**Background**

Small electronics makers still close flat plastic housings by hand, with M3 pan-head screws. The operator loads, positions and drives, and the screwdriver waits during every reload. We want a desktop automatic screw locking machine for one operator, which keeps driving while he reloads. We expect to build 400 a year.

**Goals**

- Two work stations, each carrying 5 kg, so that one can be reloaded while the other is worked.
- Each station holds four housings of 58 x 145 mm.
- Working field 500 mm from side to side across both stations, 300 mm front to back at each, and 100 mm in height.
- Speed 600 mm/s in the plane and 300 mm/s in height, with 3 kg of tooling on the head.
- Tightening from 0.1 to 1.2 N m, at 1000 rpm.
- Screws come loose in bulk and are presented and picked up by the machine.
- Return to a taught point within 0.1 mm.

**Constraints**

- Everything that moves, cables included, stays within 850 mm width, 750 mm depth and 800 mm height.
- Mass at most 65 kg, so that it can be moved to another bench.
- Mains 230 V, at most 350 W. Shop air at 0.5 MPa comes in a 6 mm tube.
- The customer's teaching pendant plugs into a 9-pole D-sub socket.
- Emergency stop to EN 60204-1. The head must not drop when the power goes.
- Dry indoor assembly shop, 10 to 35 °C, one or two shifts.
- Parts and assembly together at most 3,000 euros.

The designer's answer:

**1. Loads: a light thrust on a long lever**

A cross-head bit needs steady pressure, so I set about 44 N on it. A loaded table comes to about 7.5 kg, and the moving head with its 3 kg of tooling to about 10 kg; both are estimates. I limit the ramps to 2.5 m/s². The head then asks 25 N plus roughly 9 N of drag, 34 N in all. A table asks 19 N plus drag.

**2. Two moving tables under a fixed bridge**

- A gantry moving over fixed stations would sweep above the operator's hands. It would also carry beam and head, about 16 kg: 40 N before drag, against the 50 N that one of my drives gives at speed.
- One large table would make the operator wait.

So each station has its own table, which comes forward to be loaded. The bridge carries only X and Z.

**3. The feeder between the tables**

From there the bit travels 172.5 mm to the furthest row of pockets. With the feeder outside both tables it would be about 335 mm. The price is a feeder only 100 mm wide, with fixtures set 9.5 mm outward to pass it by 5 mm.

The feeder rides on a plate with 6.05 mm slots over 6 mm dowels. It draws back 78 mm to free the bit and nozzle for changing, and returns to a locked stop screw.

**4. One belt drive, used three times**

At 600 mm/s a 20 mm ball screw would turn at 1800 rpm, where a stepper has little torque left, and three screws cost more. A 25-tooth pulley of 3 mm pitch moves 75 mm a turn and needs 480 rpm. The motor gives about 0.6 N m there: 0.6 / 0.0119 m = 50 N, against 34 N. Motor, belt clamp, idler fork and anchor are the same on X and both tables, which serves the cost aim.

Each of these three axes has one 15 mm rail with two blocks.

- **Tables:** the worst roll comes from a screw at the outer edge of the right fixture's pockets. 51 N x 95.5 mm plus 49 N x 27.5 mm is 6.2 N m, or 415 N across the 15 mm rail. Pitch adds up to 51 N x 154 mm plus 49 N x 4 mm, about 160 N over blocks 50 mm apart. A block is rated 4.6 kN.
- **X:** the overhanging head gives about 10 N m, or 700 N.

Polyurethane bumpers back up the software limits.

**5. Z must hold its load without power**

Slide and tooling weigh about 5 kg, or 49 N. On the same belt drive they would put 0.58 N m on the shaft. Through a 16 x 20 ball screw they put 49 x 0.020 / 2π = 0.16 N m on it, which a spring-applied 0.5 N m brake holds three times over.

At 300 mm/s the screw turns at 900 rpm. The motor's 0.45 N m gives 2π x 0.45 x 0.9 / 0.020 = 127 N, of which I count on 110 N. The motor stands behind the housing on a 1:1 belt, which keeps the top low.

**6. Driver and nozzle float separately**

A rigid head would have to follow the screw's pitch and would turn every height error into force. Instead, the screwdriver rides 12 mm on a 9 mm rail, under a 2 N/mm spring preloaded by 8 mm. At 10 mm of float the bit carries 2 x 18 = 36 N, plus about 8 N of weight.

The nozzle has its own block and 21 mm of float. Vacuum holds the screw, so stainless screws work too: 0.06 N/mm² on a 4 mm throat is 0.75 N, for a screw of about a gram. The pocket's 6.9 mm mouth catches a 5.6 mm head that is 0.65 mm off.

**7. Profiles instead of a welded frame**

A steel weldment would need its rail seats and dowel holes milled after welding, on a frame 640 mm wide. At 400 a year, eleven extrusion dies at perhaps 1,500 euros add about 41 euros to each machine in the first year, and they bring hollow sections, slots and screw ribs with them. One die serves both base sides and another both columns, turned end for end.

- **Extruded 6063 and 6061:** base sides, console, columns, beam, tracks, X and Y covers, Z housing and carriages. Rail seats get a milled shoulder, because an extruded face is not straight enough to guide a rail.
- **Laser-cut sheet:** 5052 for deck and flat covers; painted steel for floor and rear panel, which carry the electrics and their earth studs.
- **Milled 6061:** clamps, bearing blocks and head pieces, mostly plain blocks.
- **Turned 303 stainless:** nozzle and idler sleeves.
- **Routed phenolic:** fixtures, with four pockets of 59 x 146 mm.
- **Bought:** motors, drives, rails, ball screw, brake, screwdriver, feeder, supplies and air parts.

Dowels locate columns, beam, deck, tracks and head, so an exchanged unit returns to its place.

**8. Stop circuit and cable path**

The stop button opens a safety relay with four paths. Two open at once: brake with start signal, and screwdriver supply. The brake therefore closes at every stop, and the controller sends Z no more steps. The other two, table drives with feeder and head drives, open 0.5 s later. By then the controller has ramped X and the tables down, which takes 0.6 / 2.5 = 0.24 s.

The stop button stands at the right end of the console, 52 mm clear of the right fixture's path. In line with the fixture, its head would be covered whenever that table is forward.

Head cables and vacuum tube run from the base up the left column, through the beam and into a drag chain. Motors, sensors and brake have keyed plugs at their own end.

**9. Assembly order**

1. Join sides and cross members; add console, feet and the floor with its electrics.
2. Build the X axis in the beam. Raise left column, beam and right column.
3. Hang the Z housing; fit screw, carriage, brake and motor.
4. Add slide plate, floating head and screwdriver. Tighten the nozzle arm last, centred by the bit.
5. Lay the chain, fit the rear panel and wire the open base.
6. Build both Y axes on the deck and lower it in.
7. Fit covers, tables, fixtures and feeder; home and teach.

For service, feeder, fixtures, end plates, Y covers and six M5 screws come off, and the deck lifts away with both Y axes.

**10. Check against the brief**

- **Two stations, four housings each:** met. Two pockets of 146 mm with 8 mm between them take up the tables' 300 mm of travel, and the fixtures sit 4 mm forward on their tables to match it. With 16 mm between the pockets and the fixtures 15 mm back, the bit would miss the last 23 mm of the rear ones.
- **Field 500 x 300 x 100 mm:** met as travel. The lowest 36 mm of the height lie below the fixture's surface, which leaves 64 mm above it with the head in its lowest setting.
- **Speeds and payloads:** met by calculation, with 34 of 50 N on X, about 28 of 50 N on a table with the same drag, and 49 of 110 N on Z, which leaves 61 N for its drag and ramps.
- **0.1 to 1.2 N m at 1000 rpm:** missed at the top. 1.2 N m and 1000 rpm are each met by the screwdriver's rating, but not both at once. Together they would take 126 W, and its motor draws only 75 W, so it slows as the screw tightens. Keeping both would take at least 305 + 51 = 356 W from the mains. Will the buyer accept the slowing? The clutch's lower end, 0.1 N m, is to be tested.
- **Bulk screws:** met, by feeder and vacuum nozzle.
- **Return within 0.1 mm:** to be tested. There are no encoders; each homing checks the step count.
- **Space:** met without the guard. Width is about 730 mm with the chain's bend beyond the right column, and depth about 665 mm. Height is about 680 mm over the screwdriver's cable, to be confirmed on the first machine.
- **65 kg:** estimated at 55 kg without the guard, to be weighed.
- **350 W:** met by calculation. 24 V x 8.1 A + 75 W = 270 W, or about 305 W from the mains.
- **Air and pendant connections:** met in size, by a regulator for 0.05 to 0.7 MPa with 6 mm fittings and by a 9-pole D-sub socket. Only four cores are wired to the socket, so the buyer must give the pendant's pin assignment before release.
- **Emergency stop:** to be tested. X and the tables have no brake: without power, the head's 1.8 J at full speed against 9 N of drag lets it coast up to 200 mm. At a stop the delayed relay contacts therefore keep the drives live while they ramp down, in 0.6² / (2 x 2.5) = 0.072 m. In a power cut they still coast, which the guard has to cover.
- **No drop without power:** met by calculation, with 0.16 of 0.5 N m on the brake.
- **Two shifts at up to 35 °C:** to be tested; a fan cools the closed base.
- **3,000 euros:** not costed; parts and assembly must be priced before release. Shared belt drives, profiles, steppers without encoders and single rails serve it.

Weak spots and trade-offs:

- There is no guard round the tables. A stalled belt drive pushes with up to 100 N, and Z with about 300 N plus its weight, so the pinch points need a risk assessment. A guard with interlocked doors must keep hands from everything that moves, yet let one station be reloaded while the other is worked, so each table's drive needs a relay path of its own. The guard's depth, mass and cost are to be worked out.
- Left start, reset and pause lie under the fixtures' path. The guard must leave all five buttons outside it, so these three need new places, to be worked out with it.
- The feeder is refilled under the beam, with 105 mm of headroom and the head moved aside.
- With 130 N under each track, the middle cross member alone would sag 0.8 mm. Deck and tracks help it, and the floats take up the height.

The model below doesn't have the guard, nor the relay paths and button places that go with it. These, the pricing, the pendant's pin assignment and the buyer's answer on the slowing hold up its release.

design.py (build123d, millimetres) builds the pieces and their assembly, and ends with product, the parts list, where each made piece names the folder of its shop programs. Its other words: bodies: what moves as one, the first standing still; joins: how the copies of a body hold; joints: a tree, each at 0 in the pose drawn; stops: copies that meet at the end of a range; loops: pins that close a linkage; couples: gears, screws, belts and cables; springs: their two ends; cables: drawn only; order: each copy with the way it comes from, and how far; show: about six seconds of the product at work; carries: the load of its use; yearly: how many are made in a year; spec: the ratings, loads, sizes and flows of such a product; drives: what moves each axis; tools: tool points with their payload. Part 1 of 5:

FILE: design.py
"""Benchtop screw-driving robot: a bridge with X and Z axes over two Y tables, a floating screwdriver and a screw feeder."""

import math
from functools import cache
from typing import NamedTuple

from build123d import *


# ---------------------------------------------------------------- base
BASE_W, BASE_D, BASE_H = 640, 520, 120
BASE_Z = 20  # underside of the frame
DECK_Z = BASE_Z + BASE_H
DECK_T, SHEET_T = 6, 2
SIDE_W = 30
SIDE_SLOTS = (23, 105)  # heights of the two T-slots, 8 wide, for 30-series slot nuts
SLOT_LIP, SLOT_DEPTH = 2.2, 9
RIBS, RIB_PITCH, RIB_W, RIB_DEPTH = 14, 4.6, 2, 0.6
LEDGE_W, LEDGE_T = 18, 5  # carries the cross members
CROSS = 20  # square cross members
CROSS_Y = (10, 260, 510)
CROSS_Z = DECK_Z - DECK_T - CROSS
CROSS_BOLT_X = BASE_W / 2 - SIDE_W - LEDGE_W / 2
DECK_SCREW_Y, DECK_DOWEL_X = (10, 260, 504), 170  # inside and under the tracks
FOOT_D, FOOT_H, FOOT_STUD, FOOT_X, FOOT_Y = 46, BASE_Z, 10, 297, (22, 498)
FOOT_SOLE, FOOT_NECK = 7, 36
FLOOR_W, FLOOR_FRONT = 620, -44
FLOOR_SCREW_X, FLOOR_SCREW_Y = 305, (90, 260, 430)
PANEL_SCREW_X, PANEL_SCREW_Z = 314, 7  # lower screws of the rear panel
TIE_X = (-210, 25, 210)  # screws of console and rear panel along the cross members
LOOM_D, LOOM_Z = 24, 65  # cable way from the base into the left column

# ---------------------------------------------------------------- console
CONSOLE_TOP, NOSE_Y, APRON_Y = -20.5, -67.5, -50
NOSE_TOP, NOSE_LOW, APRON_TOP = 79, 58, 49
CONSOLE_WALL = 2.5
CONSOLE_PORTS = ((-20, 114.5), (-6.5, 93.5), (-61.5, 70), (-6.5, 32), (-45, 5.5))
CONSOLE_FLOOR_Y = -22
BUTTON_X, STOP_X = (-124.5, 80, 140, 238), 280  # the stop button stands clear of the fixtures' path
ROCKER_X, SOCKET_X, APRON_Z = 240, -247, 22
ROCKER_CUT, SOCKET_CUT, SOCKET_PITCH = (28.7, 22), (19.5, 11), 25  # KCD4 rocker; DE-9 socket
SLOPE = Plane(origin=(0, (CONSOLE_TOP + NOSE_Y) / 2, (BASE_H + NOSE_TOP) / 2), x_dir=(1, 0, 0), z_dir=(0, NOSE_TOP - BASE_H, CONSOLE_TOP - NOSE_Y))

# ---------------------------------------------------------------- bridge
COLUMN_W, COLUMN_D, COLUMN_H, COLUMN_Y = 33, 116, 474, 444
COLUMN_WALL, COLUMN_END, COLUMN_SEAT = 3, 4, 12
COLUMN_BOLT_Y, COLUMN_RIB_Y, COLUMN_GROOVE_Y, COLUMN_LINES = 35, 22, 34, (9, 26.5)
BOLT_ACCESS, SCREW_ACCESS, KEY_ACCESS = 14, 7.5, 9  # holes for the column bolts, the beam screws and the screw that tensions the X belt
COLUMN_DOWEL_Y, COLUMN_DOWEL_Z = 46, 8
TOP_Z = BASE_Z + COLUMN_H
BEAM_H = 99
BEAM_Z = TOP_Z - BEAM_H
BEAM_FLANGE, BEAM_WEB, BEAM_CHIN, BEAM_REAR = 4, -21, -47, 56  # from the columns' middle
BEAM_PORTS = ((-42, 93.5), (-11, 93.5), (14, 93.5), (50, 93.5), (-42, 5.5), (-11, 5.5), (50, 5.5))
BEAM_DOWELS, JAW_ACCESS = ((-26, 93.5), (26, 5.5)), 6.5  # JAW_ACCESS: holes for the driver that clamps the X belt
BEAM_BACK_X = (-280, -95, 95, 280)  # screws of the rear cover
BEAM_LOOM_Z, LOOM_SLOT_AT, LOOM_SLOT = 30, (-310, 28), (14, 21)  # cable ways into the beam and up to the drag chain
X_COVER_L, X_COVER_H, X_COVER_D, X_COVER_Z = 704, 78, 8, 442
X_COVER_SCREW_X, X_COVER_SCREW_Z = 346, 15

# ---------------------------------------------------------------- belt axes: X and both Y
MOTOR_SIDE, MOTOR_L, MOTOR_PITCH, MOTOR_PILOT, MOTOR_FLANGE = 56.4, 56, 47.14, 38.1, 5  # NEMA 23
MOTOR_BORE = 38.2
SHAFT_D, SHAFT_L, SHAFT_FLAT = 8, 21, 3.5
BELT_PITCH, BELT_BACK, BELT_LAND = 3, 0.82, 0.38  # HTD 3M
TEETH, BELT_W, BELT_H = 25, 15, 12  # BELT_H: its middle above the deck or the beam's web
PULLEY_R = TEETH * BELT_PITCH / (2 * math.pi)
CLAMP_L, CLAMP_T, JAW_T, CLAMP_TOP = 40, 8, 6, 21
LUG_L, LUG_LOW, LUG_TOP, LUG_PAD = 15, 20, 26.8, 1.1  # the pad is 0.1 thinner than the belt between its teeth
CLAMP_FACE = -PULLEY_R - BELT_BACK
CLAMP_Y, CLAMP_SCREW, JAW_SCREW, JAW_SCREW_H = CLAMP_FACE - CLAMP_T / 2, 16, 4, 23.3
JAW_GROOVES = [k * BELT_PITCH for k in range(-6, 7)]
JAW_GROOVE_D, JAW_GROOVE_DEPTH = 2, 1.25
FORK_W, FORK_H, FORK_BACK, FORK_THROAT, FORK_GAP = 14, 26, -24.5, -15.5, (2.5, 21.65)
TAKE_UP, LET_OUT = 4, 2  # the fork's travel: 12 mm of belt, or four teeth
FORK_TONGUE, FORK_SCREW_X = 30, 20.5
IDLER_PIN_D, IDLER_BEARING, IDLER_SHOULDER = 5, (8, 16, 5), 4  # two 688 bearings
ANCHOR_X, ANCHOR_T, ANCHOR_W, ANCHOR_H, ANCHOR_SCREW = -26, 5, 31, 20, 11.3
ANCHOR_BACK, ANCHOR_FRONT = FORK_BACK - TAKE_UP - ANCHOR_T, -17
RAIL_PITCH, RAIL_H, BLOCK_HOLES, BLOCK_L, BLOCK_SPREAD = 40, 16, (20, 25), 42, 25  # 15 mm miniature rail
RAIL_W, PAD_W, SHOULDER_H = 15, 25, 1.5  # each rail lies against a milled shoulder
SENSOR_PITCH, SENSOR_EAR, SENSOR_REACH, SENSOR_GAP = 19, 3.5, 11, (-10, 6)  # SENSOR_GAP: where the shoulder is cut away
FLAG_T, FLAG_L, FLAG_SCREWS, FLAG_SCREW_H = 1, 12, (-8, -14.5), 3.25
BUMPER_D, BUMPER_H, LONG_BUMPER_H, OVERRUN = 10, 10, 19.5, 0.5

# ---------------------------------------------------------------- Y units
TRACK_X, TRACK_W, TRACK_L, TRACK_H = 124.5, 120, 510, 32
TRACK_FLOOR, TRACK_LEDGE, TRACK_PORT, TRACK_INNER = 3, 10, (45, 5.5), 40
TRACK_SCREW_Y, TRACK_DOWEL_Y = (90, 230, 410), (60, 440)
Y_COVER_SKIRT, Y_COVER_WALL, Y_COVER_PORT = 20, 2.5, (55, 26.5)
END_NOTCH_D, END_NOTCH_X = 4, 16
Y_TRAVEL, Y_HOME, Y_POSE = 300, 104, (10, 0)
Y_RAIL_X, Y_PAD, Y_RAIL_L, Y_RAIL_Y = -18, 5, 410, Y_HOME + Y_TRAVEL / 2
Y_BELT_X, Y_MOTOR_Y, Y_SPAN = 18, 471, 433.5
TRACK_NOTCH_W, TRACK_NOTCH_L = 32, 72
BUFFER_W, BUFFER_L, BUFFER_H, BUFFER_AXIS, BUFFER_SCREW_Y = 10, 28, 14, 6, (15, 23)  # the blocks that carry the bumpers
SADDLE_L, SADDLE_W, SADDLE_T, SADDLE_LOW, SADDLE_TOP = 104, 138, 8, 4, 35
LUG_WINDOW_X, LUG_WINDOW = 28.5, (22, 23)
Y_PLATE_T, WING_LOW, WING_TOP = 6.5, 11, 19
TABLE_L, TABLE_T, TABLE_SCREW_X, TABLE_SCREW_Y = 200, 8, 64.5, (-40, 0, 40)
Y_SENSOR_Y = Y_HOME - SADDLE_L / 2 - SENSOR_REACH
FIXTURE_W, FIXTURE_L, FIXTURE_T, FIXTURE_R = 158, 336, 8, 8
FIXTURE_OUT, FIXTURE_BACK = 9.5, -4  # set outward so that it passes the feeder with 5 mm to spare, and forward so that the bit reaches the whole of each nest
NEST_W, NEST_L, NEST_DEPTH, NEST_X, NEST_Y = 59, 146, 2, 38.5, 77
NEST_HOLES, RELIEF, RELIEF_DEPTH = (29, 125), (13, 18), 1
DOWEL_D, DOWEL_Y, DOWEL_SLOT, DOWELS_Y = 6, 81, 14, (-81, 77)

# ---------------------------------------------------------------- X axis
X_TRAVEL, X_POSE = 500, -10
X_MOTOR_X, X_BELT_Z, X_SPAN, X_CLAMP_X = 290, 40, 576, 2
X_RAIL_Z, X_PAD, X_RAIL_L = 72, 11, 608  # rail, belt clamp and home flag leave the bumpers 7 mm to give
X_CARRIAGE_L, X_PLATE_T, X_ARM, X_FOOT, X_FOOT_D, X_REACH = 100, 8, (40.3, 44.7), 53.6, 18, 30
X_SEAT_Y = COLUMN_Y + BEAM_WEB - X_PAD - RAIL_H
X_SENSOR_X = -(X_TRAVEL + X_CARRIAGE_L) / 2 - SENSOR_REACH
X_BUMPER_Y, X_BUMPER_Z = -51.5, 420
HANG_X, HANG_Z, HANG_DOWEL_X = 19, 46.6, 34  # screws and dowels between X carriage and Z housing

# ---------------------------------------------------------------- Z axis; y from the ball screw
Z_W, Z_BACK, Z_FRONT, Z_PAD, Z_WALL, Z_LIP = 120, 27, -14, 21, 4, 51
Z_AXIS_Y = X_SEAT_Y - X_REACH - Z_BACK
Z_LOW, Z_HIGH, Z_CAP_T = 317, 603, 8
Z_PORTS = ((55.5, -10), (55.5, 22.5))
Z_COVER_W, Z_COVER_Y, Z_COVER_T, Z_COVER_SCREW = 88, -24, 3, 15
Z_UP, Z_DOWN = 24, 76
Z_CARRIAGE_Z, Z_CARRIAGE_H = 460, 61
Z_RAIL_X, Z_RAIL_L = 34, 160  # 9 to spare at each end
UPPER_BUMPER, LOWER_BUMPER = (15, -16.5), (31, -2)  # a pair on each bearing block meets the carriage
Z_BLOCK_Z = Z_CARRIAGE_Z + Z_CARRIAGE_H / 2
Z_RAIL_Z = Z_BLOCK_Z + (Z_UP - Z_DOWN) / 2
Z_SEAT, Z_FACE, Z_EAR, Z_EAR_X = Z_PAD - RAIL_H, -22, -34, (46, 57)
Z_SENSOR_Z = Z_CARRIAGE_Z + Z_CARRIAGE_H + Z_UP + SENSOR_REACH
LEAD_HOLE = 12  # passes the plugs of sensors and brake
SCREW_D, SCREW_LEAD, NUT_D, NUT_L, NUT_FLANGE, NUT_PCD = 16, 20, 28, 57, 10, 38  # ball screw 16 x 20
UPPER_Z, UPPER_H, UPPER_W, UPPER_SCREW, UPPER_BORE, UPPER_SEAT = Z_CARRIAGE_Z + Z_CARRIAGE_H + Z_UP + OVERRUN + BUMPER_H, 18.5, 40, 16, 26, 16  # two 7000 bearings
RETAINER_SCREWS, RETAINER_HOLE, RETAINER_T, RETAINER_NIP = ((-16.5, 0), (16.5, 0), (0, -17)), 21, 3, 0.15
LOWER_Z, LOWER_H, LOWER_W, LOWER_SCREW, LOWER_BORE, LOWER_SEAT = 352, 12, 74, 25, 22, 8  # one 608 bearing
BRAKE_D, BRAKE_L, BRAKE_PCD, BRAKE_FLAT = 46, 27, 40, 22.5
Z_TEETH, Z_BELT_W, Z_SPAN, Z_BELT_Z = 24, 9, 57, 594.6
Z_WINDOW = (32, 17)
MOUNT_Z, MOUNT_T, MOUNT_W, MOUNT_SCREW, MOUNT_HOLE = 577, 8, 76, 32, 39.5
BOX_REAR, BOX_LOW, BOX_T = 87.5, 514, 1.5
SLIDE_W, SLIDE_LOW, SLIDE_T, SLIDE_SCREW_X, SLIDE_SCREW_Z = 114, 410, 8, 51, (508, 473, 438)
SLIDE_ROW_X, SLIDE_ROW_Z = 38, (459, 469, 479, 489, 499, 509)
SLIDE_SLOT, SLIDE_SLOT_Z, SLIDE_SLOT_DEPTH = (56, 6), 496, 3
FLOAT_DOWEL_X, FLOAT_DOWEL_Z = 30, (470, 460, 450, 440)  # a pair of holes for each height of the head

# ---------------------------------------------------------------- floating head; y from the bit
BIT_Y = 250
FLOAT_T, FLOAT_LOW, FLOAT_TOP, FLOAT_STEM, FLOAT_WIDE, FLOAT_SHOULDER = 8, 310, 489, 52, 86, 420
FLOAT_FACE = Z_AXIS_Y + Z_EAR - SLIDE_T - FLOAT_T - BIT_Y
FLOAT_RAIL_L, FLOAT_RAIL_Z, FLOAT_PITCH, FLOAT_H, FLOAT_HOLES, FLOAT_BLOCK_L = 150, 400, 20, 10, (16, 15), 40  # 9 mm miniature rail
FLOAT_SEAT = FLOAT_FACE - FLOAT_H
DRIVER_D, DRIVER_FLOAT, WORKING_FLOAT = 34, 12, 10
HOLDER_Z, HOLDER_H, HOLDER_W, HOLDER_FRONT, HOLDER_GROOVE, CAP_H, PINCH_X = 431, 36, 52, 2, 20.05, 22, 21.5
PIN_X, PIN_Y, PIN_D = 19, 30, 5
BRIDGE_Z, BRIDGE_W, BRIDGE_FRONT, BRIDGE_SCREW = 478, 62, 24, 8
SPRING_D, SPRING_WIRE, SPRING_COILS, SPRING_FREE = 8.5, 1, 12, 37  # 2 N/mm; with the screwdriver's weight, 44 N on the bit at the working float
SPRING_L = BRIDGE_Z - HOLDER_Z - HOLDER_H / 2
NOZZLE_BLOCK_Z, LEG_W, LEG_T, LEG_TOP, LEG_SCREW = 345, 30, 7, 366, 8
LEG_LIP, LEG_LIP_Z = 2, 330  # two lips square the leg on its block
ARM_Z, ARM_T, ARM_W, ARM_FRONT, ARM_REAR = 279, 10, 28, -12, 36
REST_TOP, REST_SCREWS = NOZZLE_BLOCK_Z - FLOAT_BLOCK_L / 2, (-7, 7)
NOZZLE_FLOAT = FLOAT_LOW - ARM_Z - ARM_T
POST_X, POST_Y, POST_Z, POST_D = 21, FLOAT_SEAT - LEG_T / 2, 361, 3
PULL_D, PULL_WIRE, PULL_COILS, PULL_FREE, PULL_L, PULL_TENSION = 7, 0.6, 24, 24, 29, 1.2  # 0.21 N/mm; PULL_TENSION: the newtons wound into it
TIP_Z, TIP_D, NOZZLE_D, NOZZLE_BODY, NECK_D, NECK_L = 231, 10, 16, 30, 13, 8.3
NECK_GROOVE_W, NECK_GROOVE_DEPTH = 3, 0.3  # for the set screw's point
NOZZLE_L = ARM_Z + NECK_L - TIP_Z
POCKET_D, POCKET_L, POCKET_LEAD, THROAT_D, CHAMBER_D, CHAMBER_Z = 5.7, 3, 0.6, 4, 6.8, 19  # for M3 pan heads
BUSH_D, BUSH_L, BIT_D, BIT_PLAY = 8, 10, 6, 0.06  # wrapped bush 6 x 8 x 10, ISO 3547
PORT_Z, PORT_FLAT, PORT_ANGLE = 39, 6.5, 225  # the flat is 9.3 wide, for the 8 mm gasket of an M5 elbow

# ---------------------------------------------------------------- drag chain
LINK, LINK_H, LINK_W, LINK_BEND, CHAIN_Y = 20, 19, 42, 30.5, 465
LIFTED, LIFT_ANGLE = 4, 3.5  # these links rise off the beam before the bend, and carry it over the column's cap
CHAIN_X, CHAIN_Z = -268, TOP_Z + LINK_H / 2
LYING, LOWER_LINKS, BENT, UPPER_LINKS, CARRIED = 16, 7, 7, 8, 3  # links: always flat, lower run, bend, upper run, always straight
LINKS = LOWER_LINKS + BENT + UPPER_LINKS
END_L, END_SCREW, END_PITCH = 30, 20, 20

# ---------------------------------------------------------------- feeder
FEEDER_W, FEEDER_L, FEEDER_H = 100, 232, 142  # a narrow model, which the saddles pass with 5 mm to spare
FEEDER_Y, FEEDER_STEP, FEEDER_LOW, PICKUP_Y = 306, 103, 70, 22
FEEDER_SLIDE = FEEDER_Y + PICKUP_Y - BIT_Y  # drawn back to change bit or nozzle; it works, and is filled, with its pickup under the bit
SLED_SLOT, SLED_PLAY = FEEDER_SLIDE + 2, 0.05  # the slots leave the stop screw 2 mm of setting
FEEDER_FEET = [(x, y) for x in (-35, 35) for y in (25, 200)]
SLED_W, SLED_T, SLED_Y, SLED_PINS, SLED_LOCK = 90, 6, (198, 524), (330, 435), 212
SLED_STOP, SLED_STOP_Y, SLED_STOP_AXIS, SLED_STOP_HOLES = (30, 12, 14), 109, 4.5, 20

# ---------------------------------------------------------------- electrics and air
SUPPLY_AT, SUPPLY_HOLES = (160, 345), (150, 50)
TOOL_SUPPLY_AT, TOOL_SUPPLY_HOLES = (200, 205), (78, 33)
CONTROLLER_AT, CONTROLLER_SIZE, CONTROLLER_HOLES = (88, 185), (64, 100, 32), 112
DRIVE_X, DRIVE_Y, DRIVE_HOLES = (-240, -190, -140, -90), 340, 112
BOARD_AT, BOARD_W, BOARD_D, BOARD_T, STANDOFF = (-160, 130), 160, 100, 1.6, 10
BOARD_POSTS = [(x, side * y) for x, y in ((-75, 45), (-8, 32), (75, 45)) for side in (-1, 1)]
PLUG_ROW = 42
PLUGS = {  # on the control board: x, y, pins
    "left drive": (-62, PLUG_ROW, 4), "right drive": (-47, PLUG_ROW, 4), "x drive": (-32, PLUG_ROW, 4), "z drive": (-17, PLUG_ROW, 4),
    "x home": (0, PLUG_ROW, 3), "z home": (12.5, PLUG_ROW, 3), "brake": (24, PLUG_ROW, 2), "valve": (35, PLUG_ROW, 3), "vacuum": (46, PLUG_ROW, 3), "feeder": (58.5, PLUG_ROW, 2),
    "pendant": (-62, -PLUG_ROW, 4), "left start": (-48, -PLUG_ROW, 2), "reset": (-38, -PLUG_ROW, 2), "pause": (-28, -PLUG_ROW, 2), "right start": (-18, -PLUG_ROW, 2),
    "left home": (0, -PLUG_ROW, 3), "right home": (12.5, -PLUG_ROW, 3), "screwdriver": (30, -PLUG_ROW, 4), "power": (58.5, -PLUG_ROW, 3),
}
DIN_AT, DIN_L, RELAY_RAIL_L, DIN_END, TERMINALS, TERMINAL_W, END_CLAMP_W = (-5, 330), 96, 50, 7, 13, 5.2, 6
RELAY_SIZE, RELAY_PITCH, RELAY_ROWS = (22.5, 99, 114.5), 5, (-42, -30, 30, 42)  # it stands upright on a bracket, with sixteen push-in terminals to the front
BRACKET_AT, BRACKET_W, BRACKET_H, BRACKET_FOOT, BRACKET_HOLES, BRACKET_HOLE_Y, RELAY_Z = (-12, 252), 54, 74, 24, 30, 15, 54
FUSE_X, FUSE_Z, FUSE_D, FUSE_TABS = (85, 110, 135), 35, 12, ((3.5, 0, -36), (-3.5, 0, -36))  # panel holders for 5 x 20 fuses
FILTER_AT, FILTER_HOLES = (235, 445), 60
VALVE_AT, VALVE_HOLES = (-205, 455), 35
EJECTOR_AT, EJECTOR_HOLES, EJECTOR_PORTS, TUBE_Z = (-100, 75), 70, (-14, 14), 28  # outside on the rear panel, where its filter and switch are at hand
EARTH_STUDS = ((190, 485), (150, 485), (250, 100), (170, 425))  # in the floor: one for the mains lead alone, three for the bonding wires
PANEL_EARTH, CONSOLE_EARTH_X, MEMBER_EARTH_X, TAG_T, TAG_L = (190, 70), 274, 230, 0.8, 18
BARE_LAND = 16  # masked from the paint round each earth stud, on both faces
VENTS, VENT_PITCH, VENT_SLOT, VENT_Y = 24, 16, (30, 4), 42
FAN_X, FAN_Z, FAN_SIDE, FAN_HOLES = 20, 46, 80, 71.5
INLET_X, INLET_Z, INLET_CUT = 235, 56, (27.5, 32)  # IEC 60320 C14
REGULATOR_X, REGULATOR_Z, REGULATOR_HOLES = -235, 70, 44
GROMMET_AT, GROMMET_HOLE, GLAND_X, GLAND_Z = (-180, 70), 12, -45, (75, 45)

# ---------------------------------------------------------------- holes
PITCH = {3: 0.5, 4: 0.7, 5: 0.8, 6: 1, 8: 1.25}
TAP_DRILL = {3: 2.5, 4: 3.3, 5: 4.2, 6: 5, 8: 6.8}
CLEARANCE = {3: 3.4, 4: 4.5, 5: 5.5, 6: 6.6, 8: 9}
COUNTERBORE = {3: 6.5, 4: 8}
CLINCH_HOLE = {3: 4.2, 4: 5.4}  # for self-clinching nuts and standoffs; a stud takes a hole of its own size
SUNK_HEAD, DRILL_POINT, LEAD_IN, DOWEL_GRIP = 2.24, 118, 0.5, 0.02
SMALL_DOWEL, DOWEL_IN, DOWEL_OUT, DOWEL_SPARE, DOWEL_PLAY = 4, 6, 4, 1, 0.03  # a dowel is pressed into one piece and slides into the other
DOWEL_DRIFT = 0.5  # the second dowel of a long pair stands in a slot, which leaves it this much each way
RIGHT, LEFT, BACK, FRONT, UP, DOWN = (1, 0, 0), (-1, 0, 0), (0, 1, 0), (0, -1, 0), (0, 0, 1), (0, 0, -1)
SIDES = (-1, 1)
LOW, HIGH = (Align.CENTER, Align.CENTER, Align.MIN), (Align.CENTER, Align.CENTER, Align.MAX)


class Bore(NamedTuple):
    """A hole that enters at a point. A blind one ends in the drill's point, beyond depth. slot: the way in which it is drawn out."""
    at: tuple
    along: tuple
    d: float
    depth: float
    blind: bool = False
    thread: int = 0
    thread_depth: float = 0
    sink: float = 0
    seat_d: float = 0
    seat_depth: float = 0
    reamed: bool = False
    slot: tuple = None

    def place(self, down=0):
        return Location(Plane(origin=Vector(self.at) + Vector(self.along) * down, x_dir=self.slot, z_dir=-Vector(self.along)))


def plain(d, depth, along, points, **more):
    return [Bore(tuple(p), tuple(along), d, depth, **more) for p in points]


def clear(m, depth, along, points):
    return plain(CLEARANCE[m], depth, along, points)


def sunk(m, depth, along, points):
    return plain(CLEARANCE[m], depth, along, points, sink=SUNK_HEAD * m)


def recessed(m, depth, seat, along, points):
    return plain(CLEARANCE[m], depth, along, points, seat_d=COUNTERBORE[m], seat_depth=seat)


def tapped(m, depth, along, points):
    return plain(TAP_DRILL[m], depth, along, points, thread=m, thread_depth=depth)


def tapped_blind(m, depth, along, points):
    return plain(TAP_DRILL[m], depth + 2.5 * PITCH[m], along, points, blind=True, thread=m, thread_depth=depth)


def bored(d, depth, along, points):
    """An H7 seat with a lead-in."""
    return plain(d, depth, along, points, sink=d + 2 * LEAD_IN, reamed=True)


def dowel_seats(along, points, d=SMALL_DOWEL, through=0):
    """Reamed holes that grip a dowel: blind, or through a wall of this thickness."""
    return plain(d - DOWEL_GRIP, through or DOWEL_IN + DOWEL_SPARE, along, points, blind=not through, sink=d + 2 * LEAD_IN, reamed=True)


def dowel_holes(along, points, d=SMALL_DOWEL, through=0):
    """Reamed holes that slide over a dowel."""
    return plain(d + DOWEL_PLAY, through or DOWEL_OUT + DOWEL_SPARE, along, points, blind=not through, sink=d + 2 * LEAD_IN, reamed=True)


def hole_and_slot(along, points, d=SMALL_DOWEL, through=0):
    """For a pair of dowels: the hole places the piece, and the slot, which points at it, keeps it from turning."""
    hole, second = dowel_holes(along, points, d, through)
    return [hole, second._replace(slot=tuple((Vector(hole.at) - Vector(second.at)).normalized()))]


def grid(centre, size, z=0):
    """The four corners of a hole pattern."""
    return [(centre[0] + i * size[0] / 2, centre[1] + j * size[1] / 2, z) for i in SIDES for j in SIDES]


def row(length, pitch, middle=0):
    """The screw holes of a rail."""
    count = int((length - 10) // pitch) + 1
    return [middle + (k - (count - 1) / 2) * pitch for k in range(count)]


def ring(diameter, angles, z=0):
    return [(diameter / 2 * math.cos(math.radians(a)), diameter / 2 * math.sin(math.radians(a)), z) for a in angles]


def both_ways(half):
    """An outline that is symmetric about its second axis, from its right half."""
    return [*half, *[(-u, v) for u, v in reversed(half)]]


@cache
def cutter(d, depth, blind, thread, thread_depth, sink, seat_d, seat_depth, reamed, slot):
    """The room that one hole takes, below z = 0."""
    r = d / 2
    wall = [(r, 0)]
    if thread:
        wall = [(thread / 2, 0), (thread / 2, -thread_depth), (r, -thread_depth)][:3 if blind else 2]
    elif sink:
        wall = [(sink / 2, 0), (r, r - sink / 2)]
    elif seat_d:
        wall = [(seat_d / 2, 0), (seat_d / 2, -seat_depth), (r, -seat_depth)]
    if blind or not thread:
        wall.append((r, -depth))
    with BuildPart() as room:
        with BuildSketch(Plane.XZ):
            Polygon((0, 0), *wall, (0, -depth - blind * r / math.tan(math.radians(DRILL_POINT / 2))), align=None)
        revolve(axis=Axis.Z)
        if slot:
            with BuildSketch():
                SlotCenterToCenter(2 * DOWEL_DRIFT, sink)
            extrude(amount=-LEAD_IN, taper=45)
            with BuildSketch():
                SlotCenterToCenter(2 * DOWEL_DRIFT, d)
            extrude(amount=-depth)
    return room.part


def drill(bores):
    """Cuts the holes into the piece that is being built."""
    for kind in dict.fromkeys(bore[2:] for bore in bores):
        room = cutter(*kind)
        with Locations(*[bore.place() for bore in bores if bore[2:] == kind]):
            add(room, mode=Mode.SUBTRACT)


def strip(u0, u1, v0, v1, mode=Mode.ADD):
    """A rectangle between its edges, in the sketch that is being drawn."""
    with Locations(((u0 + u1) / 2, (v0 + v1) / 2)):
        Rectangle(abs(u1 - u0), abs(v1 - v0), mode=mode)


def block(x0, x1, y0, y1, z0, z1, mode=Mode.ADD):
    """A box between its faces, in the piece that is being built."""
    with Locations(((x0 + x1) / 2, (y0 + y1) / 2, (z0 + z1) / 2)):
        Box(abs(x1 - x0), abs(y1 - y0), abs(z1 - z0), mode=mode)


def barrel(d, z0, z1, mode=Mode.ADD):
    """An upright cylinder between two heights, in the piece that is being built."""
    with Locations((0, 0, (z0 + z1) / 2)):
        Cylinder(d / 2, abs(z1 - z0), mode=mode)


def corners(sketch, *points):
    """The corners of a sketch that lie nearest to these points."""
    return [sketch.vertices().sort_by_distance((*p, 0))[0] for p in points]


# ================================================================ base
T_SLOT = both_ways([(4.1, 0), (4.1, -SLOT_LIP), (8, -SLOT_LIP), (8, -5), (4.5, -SLOT_DEPTH)])
LEDGE_Z = CROSS_Z - BASE_Z - LEDGE_T


def side_section(hand):
    """Hollow profile with three T-slots and a ribbed face; the outer face lies on x = 0."""
    room = [(-27.5, 8), (-11.5, 8), (-11.5, 29), (-6, 34), (-3, 34), (-3, 94), (-6, 94), (-11.5, 99), (-11.5, 108.5), (-27.5, 108.5)]
    with BuildSketch() as section:
        strip(-hand * SIDE_W, 0, 0, BASE_H)
        strip(-hand * (SIDE_W + LEDGE_W), -hand * SIDE_W, LEDGE_Z, LEDGE_Z + LEDGE_T)
        fillet(corners(section, (0, 0), (0, BASE_H)), 1)
        Polygon(*[(hand * u, v) for u, v in room], align=None, mode=Mode.SUBTRACT)
        with Locations((-hand * SIDE_W / 2, BASE_H), *[Location((0, z), -90 * hand) for z in SIDE_SLOTS]):
            Polygon(*T_SLOT, align=None, mode=Mode.SUBTRACT)
        with Locations((0, sum(SIDE_SLOTS) / 2)):
            with GridLocations(0, RIB_PITCH, 1, RIBS):
                Rectangle(2 * RIB_DEPTH, RIB_W, mode=Mode.SUBTRACT)
    return section.sketch


def side_bolts(hand):
    return clear(6, LEDGE_T, UP, [(hand * (CROSS_BOLT_X - BASE_W / 2), y, LEDGE_Z) for y in CROSS_Y])


def side_dowels(hand):
    return dowel_seats((-hand, 0, 0), [(0, COLUMN_Y + side * COLUMN_DOWEL_Y, COLUMN_DOWEL_Z) for side in SIDES], DOWEL_D)


def side_bores(hand):
    loom = plain(LOOM_D + 1, SIDE_W, RIGHT, [(0, COLUMN_Y, LOOM_Z)]) if hand < 0 else []
    return [*side_bolts(hand), *side_dowels(hand), *loom,
            *tapped(8, 8, UP, [(hand * (FOOT_X - BASE_W / 2), y, 0) for y in FOOT_Y]),
            *tapped(4, 8, UP, [(hand * (FLOOR_SCREW_X - BASE_W / 2), y, 0) for y in FLOOR_SCREW_Y]),
            *tapped_blind(4, 10, FRONT, [(hand * (PANEL_SCREW_X - BASE_W / 2), BASE_D, PANEL_SCREW_Z)])]


def base_side(hand):
    with BuildPart() as side:
        extrude(Plane.XZ * side_section(hand), amount=BASE_D, dir=BACK)
        drill(side_bores(hand))
    return side.part


def make_left_side():
    return base_side(-1)


def make_right_side():
    return base_side(1)


CROSS_L = BASE_W - 2 * SIDE_W - 1
CONSOLE_TIES = clear(5, CROSS, FRONT, [(x, CROSS / 2, CROSS / 2) for x in TIE_X])
PANEL_TIES = tapped_blind(4, 10, FRONT, [(x, CROSS / 2, CROSS / 2) for x in TIE_X])
MEMBER_EARTH = tapped_blind(4, 8, UP, [(MEMBER_EARTH_X, 0, 0)])
MEMBER_DOWELS = dowel_seats(DOWN, [(side * DECK_DOWEL_X, 0, CROSS) for side in SIDES])
TRACKS_X = (-TRACK_X, TRACK_X)
DECK_SCREWS_AT = list(zip((Y_RAIL_X, Y_BELT_X, Y_RAIL_X), DECK_SCREW_Y))  # in each track, one for each member


def cross_bores(k):
    return [*tapped_blind(6, 13, UP, [(side * CROSS_BOLT_X, 0, 0) for side in SIDES]),
            *tapped_blind(5, 12, DOWN, [(x + DECK_SCREWS_AT[k][0], DECK_SCREW_Y[k] - CROSS_Y[k], CROSS) for x in TRACKS_X]),
            *(CONSOLE_TIES + MEMBER_DOWELS, MEMBER_EARTH, PANEL_TIES)[k]]


def cross_member(k):
    with BuildPart() as bar:
        Box(CROSS_L, CROSS, CROSS, align=LOW)
        drill(cross_bores(k))
    return bar.part


def make_front_member():
    return cross_member(0)


def make_middle_member():
    return cross_member(1)


def make_rear_member():
    return cross_member(2)


TRACK_DOWELS = dowel_seats(DOWN, [(x + TRACK_PORT[0], y, DECK_T) for x in TRACKS_X for y in TRACK_DOWEL_Y], through=DECK_T)
TRACK_SCREWS = clear(5, DECK_T, UP, [(x + side * TRACK_PORT[0], y, 0) for x in TRACKS_X for side in SIDES for y in TRACK_SCREW_Y])
DECK_LEADS = plain(LEAD_HOLE, DECK_T, UP, [(x + Y_RAIL_X, Y_SENSOR_Y, 0) for x in TRACKS_X])
DECK_LOCATORS = hole_and_slot(UP, [(side * DECK_DOWEL_X, CROSS_Y[0], 0) for side in SIDES], through=DECK_T)
DECK_BORES = [*TRACK_SCREWS, *TRACK_DOWELS, *DECK_LEADS, *DECK_LOCATORS,
              *clear(5, DECK_T, DOWN, [(track + x, y, DECK_T) for track in TRACKS_X for x, y in DECK_SCREWS_AT]),
              *tapped(4, DECK_T, DOWN, [(x + Y_BELT_X, Y_MOTOR_Y - Y_SPAN + FORK_SCREW_X, DECK_T) for x in TRACKS_X]),
              *tapped(4, DECK_T, DOWN, [(side * SLED_STOP_HOLES / 2, SLED_STOP_Y, DECK_T) for side in SIDES]),
              *tapped(4, DECK_T, DOWN, [p for x in TRACKS_X for p in grid((x + Y_BELT_X, Y_MOTOR_Y), (MOTOR_PITCH, MOTOR_PITCH), DECK_T)]),
              *tapped(4, DECK_T, DOWN, [(x + Y_BELT_X + side * ANCHOR_SCREW, Y_MOTOR_Y - Y_SPAN + ANCHOR_X, DECK_T) for x in TRACKS_X for side in SIDES]),
              *bored(DOWEL_D - DOWEL_GRIP, DECK_T, DOWN, [(0, y, DECK_T) for y in SLED_PINS]),
              *tapped(5, DECK_T, DOWN, [(0, SLED_LOCK, DECK_T)])]


def make_deck(bores=DECK_BORES):
    """The lid of the base: with the Y covers off and six screws out it lifts away with both Y axes, and the electrics lie open."""
    with BuildPart() as deck:
        with BuildSketch():
            strip(-CROSS_L / 2, CROSS_L / 2, 0, BASE_D)
            with Locations(*[(x + Y_BELT_X, Y_MOTOR_Y) for x in TRACKS_X]):
                Circle(MOTOR_BORE / 2 + 0.15, mode=Mode.SUBTRACT)  # the Y motors' pilots
        extrude(amount=DECK_T)
        drill(bores)
    return deck.part


def console_outline():
    with BuildSketch() as outline:
        Polygon((0, 0), (0, BASE_H), (CONSOLE_TOP, BASE_H), (NOSE_Y, NOSE_TOP), (NOSE_Y, NOSE_LOW), (APRON_Y, APRON_TOP), (APRON_Y, 0), align=None)
        fillet(corners(outline, (CONSOLE_TOP, BASE_H), (NOSE_Y, NOSE_TOP), (NOSE_Y, NOSE_LOW)), 6)
        fillet(corners(outline, (APRON_Y, APRON_TOP), (APRON_Y, 0)), 1.5)
    return outline.sketch


def console_section():
    """Open to the rear, between two lips; five ribs take the cheeks' screws."""
    outline = console_outline()
    with BuildSketch() as section:
        add(outline)
        add(offset(outline, -CONSOLE_WALL, mode=Mode.PRIVATE), mode=Mode.SUBTRACT)
        strip(-6, 0, CONSOLE_PORTS[1][1], BASE_H)
        strip(APRON_Y + CONSOLE_WALL, 0, 0, 5)
        with Locations(*CONSOLE_PORTS):
            Circle(5)
        for y, z in CONSOLE_PORTS[1], CONSOLE_PORTS[3]:
            strip(y, 0, z - 5, z + 5)
        strip(-3, 0, CONSOLE_PORTS[3][1] + 5, CONSOLE_PORTS[1][1] - 5, Mode.SUBTRACT)
        add(outline, mode=Mode.INTERSECT)
    return section.sketch


ON_SLOPE = tuple(-SLOPE.z_dir)
JACK_SCREWS = tapped(3, CONSOLE_WALL, BACK, [(SOCKET_X + side * SOCKET_PITCH / 2, APRON_Y, APRON_Z) for side in SIDES])
CONSOLE_EARTH = tapped_blind(4, 7, FRONT, [(CONSOLE_EARTH_X, 0, CONSOLE_PORTS[3][1])])
CONSOLE_CUTS = ((ROCKER_X, ROCKER_CUT), (SOCKET_X, SOCKET_CUT))
CONSOLE_BORES = [*plain(19.5, CONSOLE_WALL, ON_SLOPE, [SLOPE.from_local_coords((x, 0)) for x in BUTTON_X]),
                 *plain(16.5, CONSOLE_WALL, ON_SLOPE, [SLOPE.from_local_coords((STOP_X, 0))]), *JACK_SCREWS, *CONSOLE_EARTH,
                 *tapped(5, 6, FRONT, [(x, 0, CROSS_Z - BASE_Z + CROSS / 2) for x in TIE_X]),
                 *tapped(4, 5, UP, [(x, CONSOLE_FLOOR_Y, 0) for x in TIE_X]),
                 *[b for side in SIDES for b in tapped_blind(4, 12, (-side, 0, 0), [(side * BASE_W / 2, y, z) for y, z in CONSOLE_PORTS])]]


def make_console(bores=CONSOLE_BORES):
    with BuildPart() as console:
        extrude(Plane.YZ * console_section(), amount=BASE_W / 2, both=True)
        with BuildSketch(Plane.XZ.offset(-APRON_Y)):
            for x, cut in CONSOLE_CUTS:
                with Locations((x, APRON_Z)):
                    RectangleRounded(*cut, 2)
        extrude(amount=-CONSOLE_WALL, mode=Mode.SUBTRACT)
        drill(bores)
    return console.part


CHEEK_BORES = clear(4, SHEET_T, LEFT, [(SHEET_T, y, z) for y, z in CONSOLE_PORTS])


def make_cheek(bores=CHEEK_BORES):
    with BuildPart() as cheek:
        extrude(Plane.YZ * console_outline(), amount=SHEET_T, dir=RIGHT)
        drill(bores)
    return cheek.part


def pair(centre, dx, dy, z=0):
    return [(centre[0] + side * dx / 2, centre[1] + side * dy / 2, z) for side in SIDES]


FLOOR_SCREWS = clear(4, SHEET_T, UP, [*[(side * FLOOR_SCREW_X, y, 0) for side in SIDES for y in FLOOR_SCREW_Y], *[(x, CONSOLE_FLOOR_Y, 0) for x in TIE_X]])
SUPPLY_SCREWS = clear(4, SHEET_T, UP, [*grid(SUPPLY_AT, SUPPLY_HOLES), *grid(TOOL_SUPPLY_AT, TOOL_SUPPLY_HOLES)])
UNIT_HOLES = plain(CLINCH_HOLE[4], SHEET_T, UP, [*[p for x in DRIVE_X for p in pair((x, DRIVE_Y), 0, DRIVE_HOLES)], *pair(FILTER_AT, FILTER_HOLES, 0), *pair(CONTROLLER_AT, 0, CONTROLLER_HOLES)])
DIN_RAIL_HOLES = plain(CLINCH_HOLE[4], SHEET_T, UP, pair(DIN_AT, DIN_L - 2 * DIN_END, 0))
BRACKET_FOOT_HOLES = plain(CLINCH_HOLE[4], SHEET_T, UP, pair((BRACKET_AT[0], BRACKET_AT[1] + BRACKET_HOLE_Y), BRACKET_HOLES, 0))
AIR_VALVE_HOLES = plain(CLINCH_HOLE[3], SHEET_T, UP, pair(VALVE_AT, VALVE_HOLES, 0))
STANDOFF_HOLES = plain(CLINCH_HOLE[3], SHEET_T, UP, [(BOARD_AT[0] + x, BOARD_AT[1] + y, 0) for x, y in BOARD_POSTS])
FLOOR_STUD_HOLES = plain(4, SHEET_T, UP, [(x, y, 0) for x, y in EARTH_STUDS])
FLOOR_BORES = [*FLOOR_SCREWS, *SUPPLY_SCREWS, *UNIT_HOLES, *DIN_RAIL_HOLES, *BRACKET_FOOT_HOLES, *AIR_VALVE_HOLES, *STANDOFF_HOLES, *FLOOR_STUD_HOLES]


def make_floor(bores=FLOOR_BORES):
    """It carries the electrics, and is their earth plate; it is notched round the feet."""
    with BuildPart() as floor:
        with BuildSketch() as plan:
            strip(-FLOOR_W / 2, FLOOR_W / 2, FLOOR_FRONT, BASE_D)
            with Locations(*[(side * (FOOT_X + FOOT_D / 2), y) for side in SIDES for y in FOOT_Y]):
                SlotCenterToCenter(FOOT_D, FOOT_D + 3, mode=Mode.SUBTRACT)
            fillet([v for v in plan.vertices() if abs(v.X) > FOOT_X + 1 or v.Y > BASE_D - 1], 3)
            with Locations((0, VENT_Y)):
                with GridLocations(VENT_PITCH, 0, VENTS, 1):
                    SlotOverall(*VENT_SLOT, rotation=90, mode=Mode.SUBTRACT)  # cooling air comes in here
        extrude(amount=SHEET_T)
        drill(bores)
    return floor.part


PANEL_SCREWS = clear(4, SHEET_T, FRONT, [*[(x, SHEET_T, CROSS_Z - BASE_Z + CROSS / 2) for x in TIE_X], *[(side * PANEL_SCREW_X, SHEET_T, PANEL_SCREW_Z) for side in SIDES]])
FAN_SCREWS = clear(4, SHEET_T, FRONT, [(x, SHEET_T, z) for x, z, _ in grid((FAN_X, FAN_Z), (FAN_HOLES, FAN_HOLES))])
AIR_UNIT_HOLES = plain(CLINCH_HOLE[4], SHEET_T, BACK, [(x, 0, z) for x, z, _ in (*pair((REGULATOR_X, REGULATOR_Z - 20), REGULATOR_HOLES, 0), *pair(EJECTOR_AT, EJECTOR_HOLES, 0))])


def panel_holes(d, *points):
    return plain(d, SHEET_T, FRONT, [(x, SHEET_T, z) for x, z in points])


PANEL_STUD_HOLE = panel_holes(4, PANEL_EARTH)
TUBE_HOLES = panel_holes(GROMMET_HOLE, GROMMET_AT, *[(EJECTOR_AT[0] + x, TUBE_Z) for x in EJECTOR_PORTS])
GLAND_HOLES = panel_holes(12.3, *[(GLAND_X, z) for z in GLAND_Z])
FUSE_HOLES = panel_holes(FUSE_D + 0.4, *[(x, FUSE_Z) for x in FUSE_X])
PANEL_BORES = [*PANEL_SCREWS, *FAN_SCREWS, *AIR_UNIT_HOLES, *PANEL_STUD_HOLE, *TUBE_HOLES, *GLAND_HOLES, *FUSE_HOLES]


def make_rear_panel(bores=PANEL_BORES):
    with BuildPart() as panel:
        with BuildSketch(Plane.XZ) as face:
            strip(-BASE_W / 2, BASE_W / 2, 0, BASE_H)
            fillet(face.vertices(), 2)
            for step in range(-4, 5):  # the fan's guard
                with Locations((FAN_X, FAN_Z + 8 * step)):
                    SlotOverall(round(2 * math.sqrt(38 ** 2 - (8 * step) ** 2)), 5, mode=Mode.SUBTRACT)
            with Locations((INLET_X, INLET_Z)):
                RectangleRounded(*INLET_CUT, 1.5, mode=Mode.SUBTRACT)
        extrude(amount=-SHEET_T)
        drill(bores)
    return panel.part


RELAY_RAIL_HOLES = plain(CLINCH_HOLE[4], SHEET_T, FRONT, pair((0, SHEET_T), RELAY_RAIL_L - 2 * DIN_END, 0, RELAY_Z))
BRACKET_SCREWS = clear(4, SHEET_T, DOWN, pair((0, BRACKET_HOLE_Y), BRACKET_HOLES, 0, SHEET_T))


def make_relay_bracket():
    """An angle that carries the safety relay's rail on its upright leg."""
    with BuildPart() as bracket:
        with BuildSketch(Plane.YZ) as side:
            Polygon((0, 0), (BRACKET_FOOT, 0), (BRACKET_FOOT, SHEET_T), (SHEET_T, SHEET_T), (SHEET_T, BRACKET_H), (0, BRACKET_H), align=None)
            fillet(corners(side, (0, 0)), 2 * SHEET_T)
            fillet(corners(side, (SHEET_T, SHEET_T)), SHEET_T)
        extrude(amount=BRACKET_W / 2, both=True)
        drill([*RELAY_RAIL_HOLES, *BRACKET_SCREWS])
    return bracket.part


# ================================================================ bridge
def column_section(hand):
    """Three chambers, and two grooves in the inner face, which lies on x = 0."""
    with BuildSketch() as section:
        strip(0, hand * COLUMN_W, -COLUMN_D / 2, COLUMN_D / 2)
        fillet(section.vertices(), 1.5)
        strip(hand * COLUMN_WALL, hand * (COLUMN_W - COLUMN_WALL), COLUMN_END - COLUMN_D / 2, COLUMN_D / 2 - COLUMN_END, Mode.SUBTRACT)
        for side in SIDES:
            strip(0, hand * COLUMN_SEAT, side * COLUMN_RIB_Y, side * (COLUMN_D / 2 - COLUMN_END))
            strip(0, hand * COLUMN_W, side * COLUMN_RIB_Y - 1.5, side * COLUMN_RIB_Y + 1.5)
            with Locations((hand * COLUMN_W / 2, side * COLUMN_RIB_Y)):
                Circle(4)
            strip(0, hand * 2.5, side * COLUMN_GROOVE_Y - 2.5, side * COLUMN_GROOVE_Y + 2.5, Mode.SUBTRACT)
        with Locations(*[(hand * x, side * COLUMN_D / 2) for x in (14, 19) for side in SIDES], *[(hand * COLUMN_W, side * y) for y in COLUMN_LINES for side in SIDES]):
            Rectangle(0.8, 0.8, mode=Mode.SUBTRACT)  # fine lines along the faces
    return section.sketch


def column_bolts(hand):
    return clear(8, COLUMN_SEAT, (-hand, 0, 0), [(hand * COLUMN_SEAT, side * COLUMN_BOLT_Y, z) for side in SIDES for z in SIDE_SLOTS])


def beam_screws(hand, wall):
    """The beam's screws that bear on this thickness of the inner wall: in the middle chamber, or on the seats in the outer ones."""
    ports = [(y, z) for y, z in BEAM_PORTS if (abs(y) > COLUMN_RIB_Y) == (wall == COLUMN_SEAT)]
    return clear(4, wall, (-hand, 0, 0), [(hand * wall, y, BEAM_Z - BASE_Z + z) for y, z in ports])


def column_locators(hand):
    """They take the dowels of the base's side and of the beam."""
    return [*hole_and_slot((hand, 0, 0), [(0, side * COLUMN_DOWEL_Y, COLUMN_DOWEL_Z) for side in SIDES], DOWEL_D),
            *hole_and_slot((hand, 0, 0), [(0, y, BEAM_Z - BASE_Z + z) for y, z in BEAM_DOWELS])]


def column_bores(hand):
    def access(d, bores):
        return plain(d, COLUMN_WALL, (-hand, 0, 0), [(hand * COLUMN_W, *bore.at[1:]) for bore in bores])
    screws = [*beam_screws(hand, COLUMN_WALL), *beam_screws(hand, COLUMN_SEAT)]
    left_only = [*plain(LOOM_D, COLUMN_WALL, LEFT, [(0, 0, LOOM_Z), (0, 0, BEAM_Z - BASE_Z + BEAM_LOOM_Z)]),
                 *plain(KEY_ACCESS, COLUMN_W, LEFT, [(0, BEAM_WEB - BELT_H, BEAM_Z - BASE_Z + X_BELT_Z)])]
    return [*access(BOLT_ACCESS, column_bolts(hand)), *column_bolts(hand), *access(SCREW_ACCESS, screws), *screws, *(left_only if hand < 0 else []),
            *tapped_blind(4, 7, (hand, 0, 0), [(0, X_BUMPER_Y, X_BUMPER_Z - BASE_Z)]),
            *column_locators(hand),
            *tapped(4, COLUMN_END, BACK, [(hand * (X_COVER_SCREW_X - BASE_W / 2), -COLUMN_D / 2, X_COVER_Z - BASE_Z + side * X_COVER_SCREW_Z) for side in SIDES]),
            *tapped_blind(3, 8, DOWN, [(hand * COLUMN_W / 2, side * COLUMN_RIB_Y, COLUMN_H) for side in SIDES])]


def column(hand):
    with BuildPart() as post:
        extrude(column_section(hand), amount=COLUMN_H, dir=UP)
        drill(column_bores(hand))
    return post.part


def make_left_column():
    return column(-1)


def make_right_column():
    return column(1)


COLUMN_CAP_BORES = clear(3, SHEET_T, DOWN, [(0, side * COLUMN_RIB_Y, SHEET_T) for side in SIDES])


def make_column_cap(bores=COLUMN_CAP_BORES):
    with BuildPart() as cap:
        with BuildSketch():
            RectangleRounded(COLUMN_W, COLUMN_D, 1.5)
        extrude(amount=SHEET_T)
        drill(bores)
    return cap.part

def beam_section(stock=0):
    """An H: rail and belt lie before the web, motor and cables behind it. stock: left on the rail's seat and shoulder for milling."""
    with BuildSketch() as section:
        strip(BEAM_CHIN, BEAM_REAR, BEAM_H - BEAM_FLANGE, BEAM_H)
        strip(BEAM_CHIN, BEAM_REAR, 0, BEAM_FLANGE)
        strip(BEAM_WEB, BEAM_WEB + DECK_T, 0, BEAM_H)
        strip(BEAM_WEB - X_PAD - stock, BEAM_WEB, X_RAIL_Z - PAD_W / 2, X_RAIL_Z + PAD_W / 2)
        strip(BEAM_WEB - X_PAD - SHOULDER_H, BEAM_WEB, X_RAIL_Z - PAD_W / 2, X_RAIL_Z - RAIL_W / 2 + stock)
        with Locations((-COLUMN_D / 2 + 9, BEAM_H - 3)):
            SlotOverall(18, 6)  # the round upper lip
        strip(-COLUMN_D / 2 + 3, BEAM_CHIN, BEAM_H - 6, BEAM_H)
        for y, z in BEAM_PORTS + BEAM_DOWELS:
            edge = BEAM_H if z > BEAM_H / 2 else 0
            strip(y - 5, BEAM_REAR if y > 40 else y + 5, edge, z + (4.5 if edge == 0 else -4.5))
        strip(BEAM_WEB + DECK_T, BEAM_PORTS[1][0], 0, 10)
    return section.sketch


X_PAD_Y, BEAM_RIB = BEAM_WEB - X_PAD, 10
X_MOTOR_HOLES = [(x, BEAM_WEB + DECK_T, z) for x, z, _ in grid((X_MOTOR_X, X_BELT_Z), (MOTOR_PITCH, MOTOR_PITCH))]
BEAM_DOWEL_SEATS = [b for side in SIDES for b in dowel_seats((-side, 0, 0), [(side * BASE_W / 2, y, z) for y, z in BEAM_DOWELS])]
BEAM_BORES = [*plain(MOTOR_BORE, DECK_T, BACK, [(X_MOTOR_X, BEAM_WEB, X_BELT_Z)]), *BEAM_DOWEL_SEATS,
              *plain(JAW_ACCESS, BEAM_RIB, DOWN, [(X_POSE + X_CLAMP_X + side * JAW_SCREW, BEAM_WEB - JAW_SCREW_H, BEAM_H) for side in SIDES]),
              *tapped(4, DECK_T, BACK, [(X_MOTOR_X - X_SPAN + FORK_SCREW_X, BEAM_WEB, X_BELT_Z)]),
              *tapped_blind(3, 7, BACK, [(x, X_PAD_Y, X_RAIL_Z) for x in row(X_RAIL_L, RAIL_PITCH)]),
              *tapped_blind(3, 7, BACK, [(X_SENSOR_X, X_PAD_Y, X_RAIL_Z + side * SENSOR_PITCH / 2) for side in SIDES]),
              *plain(LEAD_HOLE, X_PAD + DECK_T, BACK, [(X_SENSOR_X, X_PAD_Y, X_RAIL_Z)]),
              *tapped(4, DECK_T, FRONT, [p for p in X_MOTOR_HOLES if p[2] < X_BELT_Z]),
              *tapped_blind(4, 7, FRONT, [p for p in X_MOTOR_HOLES if p[2] > X_BELT_Z]),
              *tapped(4, DECK_T, BACK, [(X_MOTOR_X - X_SPAN + ANCHOR_X, BEAM_WEB, X_BELT_Z + side * ANCHOR_SCREW) for side in SIDES]),
              *tapped_blind(3, 7, FRONT, [(x, BEAM_REAR, z) for x in BEAM_BACK_X for y, z in BEAM_PORTS if y > 40]),
              *tapped(3, BEAM_FLANGE, DOWN, [(CHAIN_X - END_SCREW, CHAIN_Y - COLUMN_Y + y, BEAM_H) for y in (2, 2 + END_PITCH / 2)]),
              *[b for side in SIDES for b in tapped_blind(4, 14, (-side, 0, 0), [(side * BASE_W / 2, y, z) for y, z in BEAM_PORTS])]]


def loom_slot():
    with BuildSketch() as slot:
        with Locations(LOOM_SLOT_AT):
            RectangleRounded(*LOOM_SLOT, 3.2)
    return slot.sketch


def make_beam(bores=BEAM_BORES):
    with BuildPart() as beam:
        extrude(Plane.YZ * beam_section(), amount=BASE_W / 2, both=True)
        extrude(Plane.XY.offset(BEAM_H) * loom_slot(), amount=BEAM_RIB, dir=DOWN, mode=Mode.SUBTRACT)
        block(*[X_SENSOR_X + x for x in SENSOR_GAP], X_PAD_Y - SHOULDER_H, X_PAD_Y, X_RAIL_Z - PAD_W / 2, X_RAIL_Z, Mode.SUBTRACT)
        drill(bores)
    return beam.part


BEAM_BACK_BORES = clear(3, SHEET_T, FRONT, [(x, SHEET_T, z) for x in BEAM_BACK_X for y, z in BEAM_PORTS if y > 40])


def make_beam_back(bores=BEAM_BACK_BORES):
    with BuildPart() as back:
        with BuildSketch(Plane.XZ):
            strip(0.5 - BASE_W / 2, BASE_W / 2 - 0.5, 0, BEAM_H)
            with Locations((X_MOTOR_X - 20, BEAM_H / 2)):
                with GridLocations(10, 0, 7, 1):
                    SlotOverall(50, 4, rotation=90, mode=Mode.SUBTRACT)  # vents behind the X motor
        extrude(amount=-SHEET_T)
        drill(bores)
    return back.part


def x_cover_section():
    """A shallow channel with round shoulders; two ribs bear on the columns under the screws."""
    with BuildSketch() as section:
        strip(-X_COVER_D, 0, -X_COVER_H / 2, X_COVER_H / 2)
        fillet(section.vertices().group_by(Axis.X)[0], 5)
        with Locations((1.5, 0)):
            RectangleRounded(2 * X_COVER_D - 2, X_COVER_H - 5, 2.5, mode=Mode.SUBTRACT)
        for side in SIDES:
            strip(-X_COVER_D, 0, side * X_COVER_SCREW_Z - 4, side * X_COVER_SCREW_Z + 4)
    return section.sketch


X_COVER_BORES = clear(4, X_COVER_D, BACK, [(i * X_COVER_SCREW_X, -X_COVER_D, j * X_COVER_SCREW_Z) for i in SIDES for j in SIDES])


def make_x_cover():
    with BuildPart() as cover:
        extrude(Plane.YZ * x_cover_section(), amount=X_COVER_L / 2, both=True)
        drill(X_COVER_BORES)
    return cover.part


X_RAIL_UP, X_BELT_UP = BEAM_Z + X_RAIL_Z - X_COVER_Z, BEAM_Z + X_BELT_Z - X_COVER_Z  # above the carriage's middle
X_BOSS = X_PAD + RAIL_H - CLAMP_TOP
X_BLOCK_SCREWS = recessed(3, X_REACH, X_REACH - 4.5, BACK, [(x, -X_REACH, z) for side in SIDES for x, z, _ in grid((side * BLOCK_SPREAD, X_RAIL_UP), BLOCK_HOLES)])
X_CLAMP_SCREWS = sunk(3, X_PLATE_T + X_BOSS, BACK, [(X_CLAMP_X + side * CLAMP_SCREW, -X_PLATE_T, X_BELT_UP + CLAMP_Y) for side in SIDES])
HANG_DOWELS = dowel_seats(BACK, [(side * HANG_DOWEL_X, -X_REACH, -HANG_Z) for side in SIDES])
X_CARRIAGE_BORES = [*X_BLOCK_SCREWS, *X_CLAMP_SCREWS, *HANG_DOWELS,
                    *tapped_blind(5, 12, BACK, [(i * HANG_X, -X_REACH, j * HANG_Z) for i in SIDES for j in SIDES]),
                    *tapped_blind(3, 7, RIGHT, [(-X_CARRIAGE_L / 2, -FLAG_SCREW_H, X_RAIL_UP + y) for y in FLAG_SCREWS])]


def x_carriage_section(stock=0):
    """Two arms reach round the beam's cover. stock: left on the seats for milling."""
    with BuildSketch() as section:
        strip(-X_REACH - stock, stock, -X_ARM[1], X_ARM[1])
        strip(-X_REACH - stock, X_FOOT_D - X_REACH, -X_FOOT, X_FOOT)
        strip(-X_REACH - stock, -X_PLATE_T, -X_ARM[0], X_ARM[0], Mode.SUBTRACT)
        strip(0, X_BOSS + stock, X_BELT_UP + CLAMP_Y - CLAMP_T / 2, X_BELT_UP + CLAMP_Y + CLAMP_T / 2)
    return section.sketch


def make_x_carriage(bores=X_CARRIAGE_BORES):
    with BuildPart() as carriage:
        extrude(Plane.YZ * x_carriage_section(), amount=X_CARRIAGE_L / 2, both=True)
        block(X_CLAMP_X - LUG_WINDOW[1] / 2, X_CLAMP_X + LUG_WINDOW[1] / 2, 0, X_BOSS, -X_FOOT, X_FOOT, Mode.SUBTRACT)  # room for the belt clamp's lug
        for side in SIDES:  # the boss ends with the belt block, short of the flanges of pulley and idler
            block(X_CLAMP_X + side * CLAMP_L / 2, side * X_CARRIAGE_L / 2, 0, X_BOSS, -X_FOOT, X_FOOT, Mode.SUBTRACT)
        drill(bores)
    return carriage.part


# ================================================================ pieces that X, Y1 and Y2 share; x along the belt, z away from its bed
CLAMP_LOW, JAW_TOP = BELT_H - BELT_W / 2, BELT_H + BELT_W / 2
BELT_BLOCK_BORES = [*tapped(3, CLAMP_T + LUG_PAD, FRONT, [(side * JAW_SCREW, LUG_PAD, JAW_SCREW_H) for side in SIDES]),
                    *tapped_blind(3, 8, DOWN, [(side * CLAMP_SCREW, -CLAMP_T / 2, CLAMP_TOP) for side in SIDES])]


def clamp_outline(shoulder):
    """A bar as high as the belt, with a lug that takes the screws beside the belt."""
    with BuildSketch() as outline:
        Polygon(*both_ways([(CLAMP_L / 2, CLAMP_LOW), (CLAMP_L / 2, shoulder), (LUG_L / 2, shoulder), (LUG_L / 2, LUG_TOP)]), align=None)
        fillet(corners(outline, *[(side * LUG_L / 2, shoulder) for side in SIDES]), 3.2)
    return outline.sketch
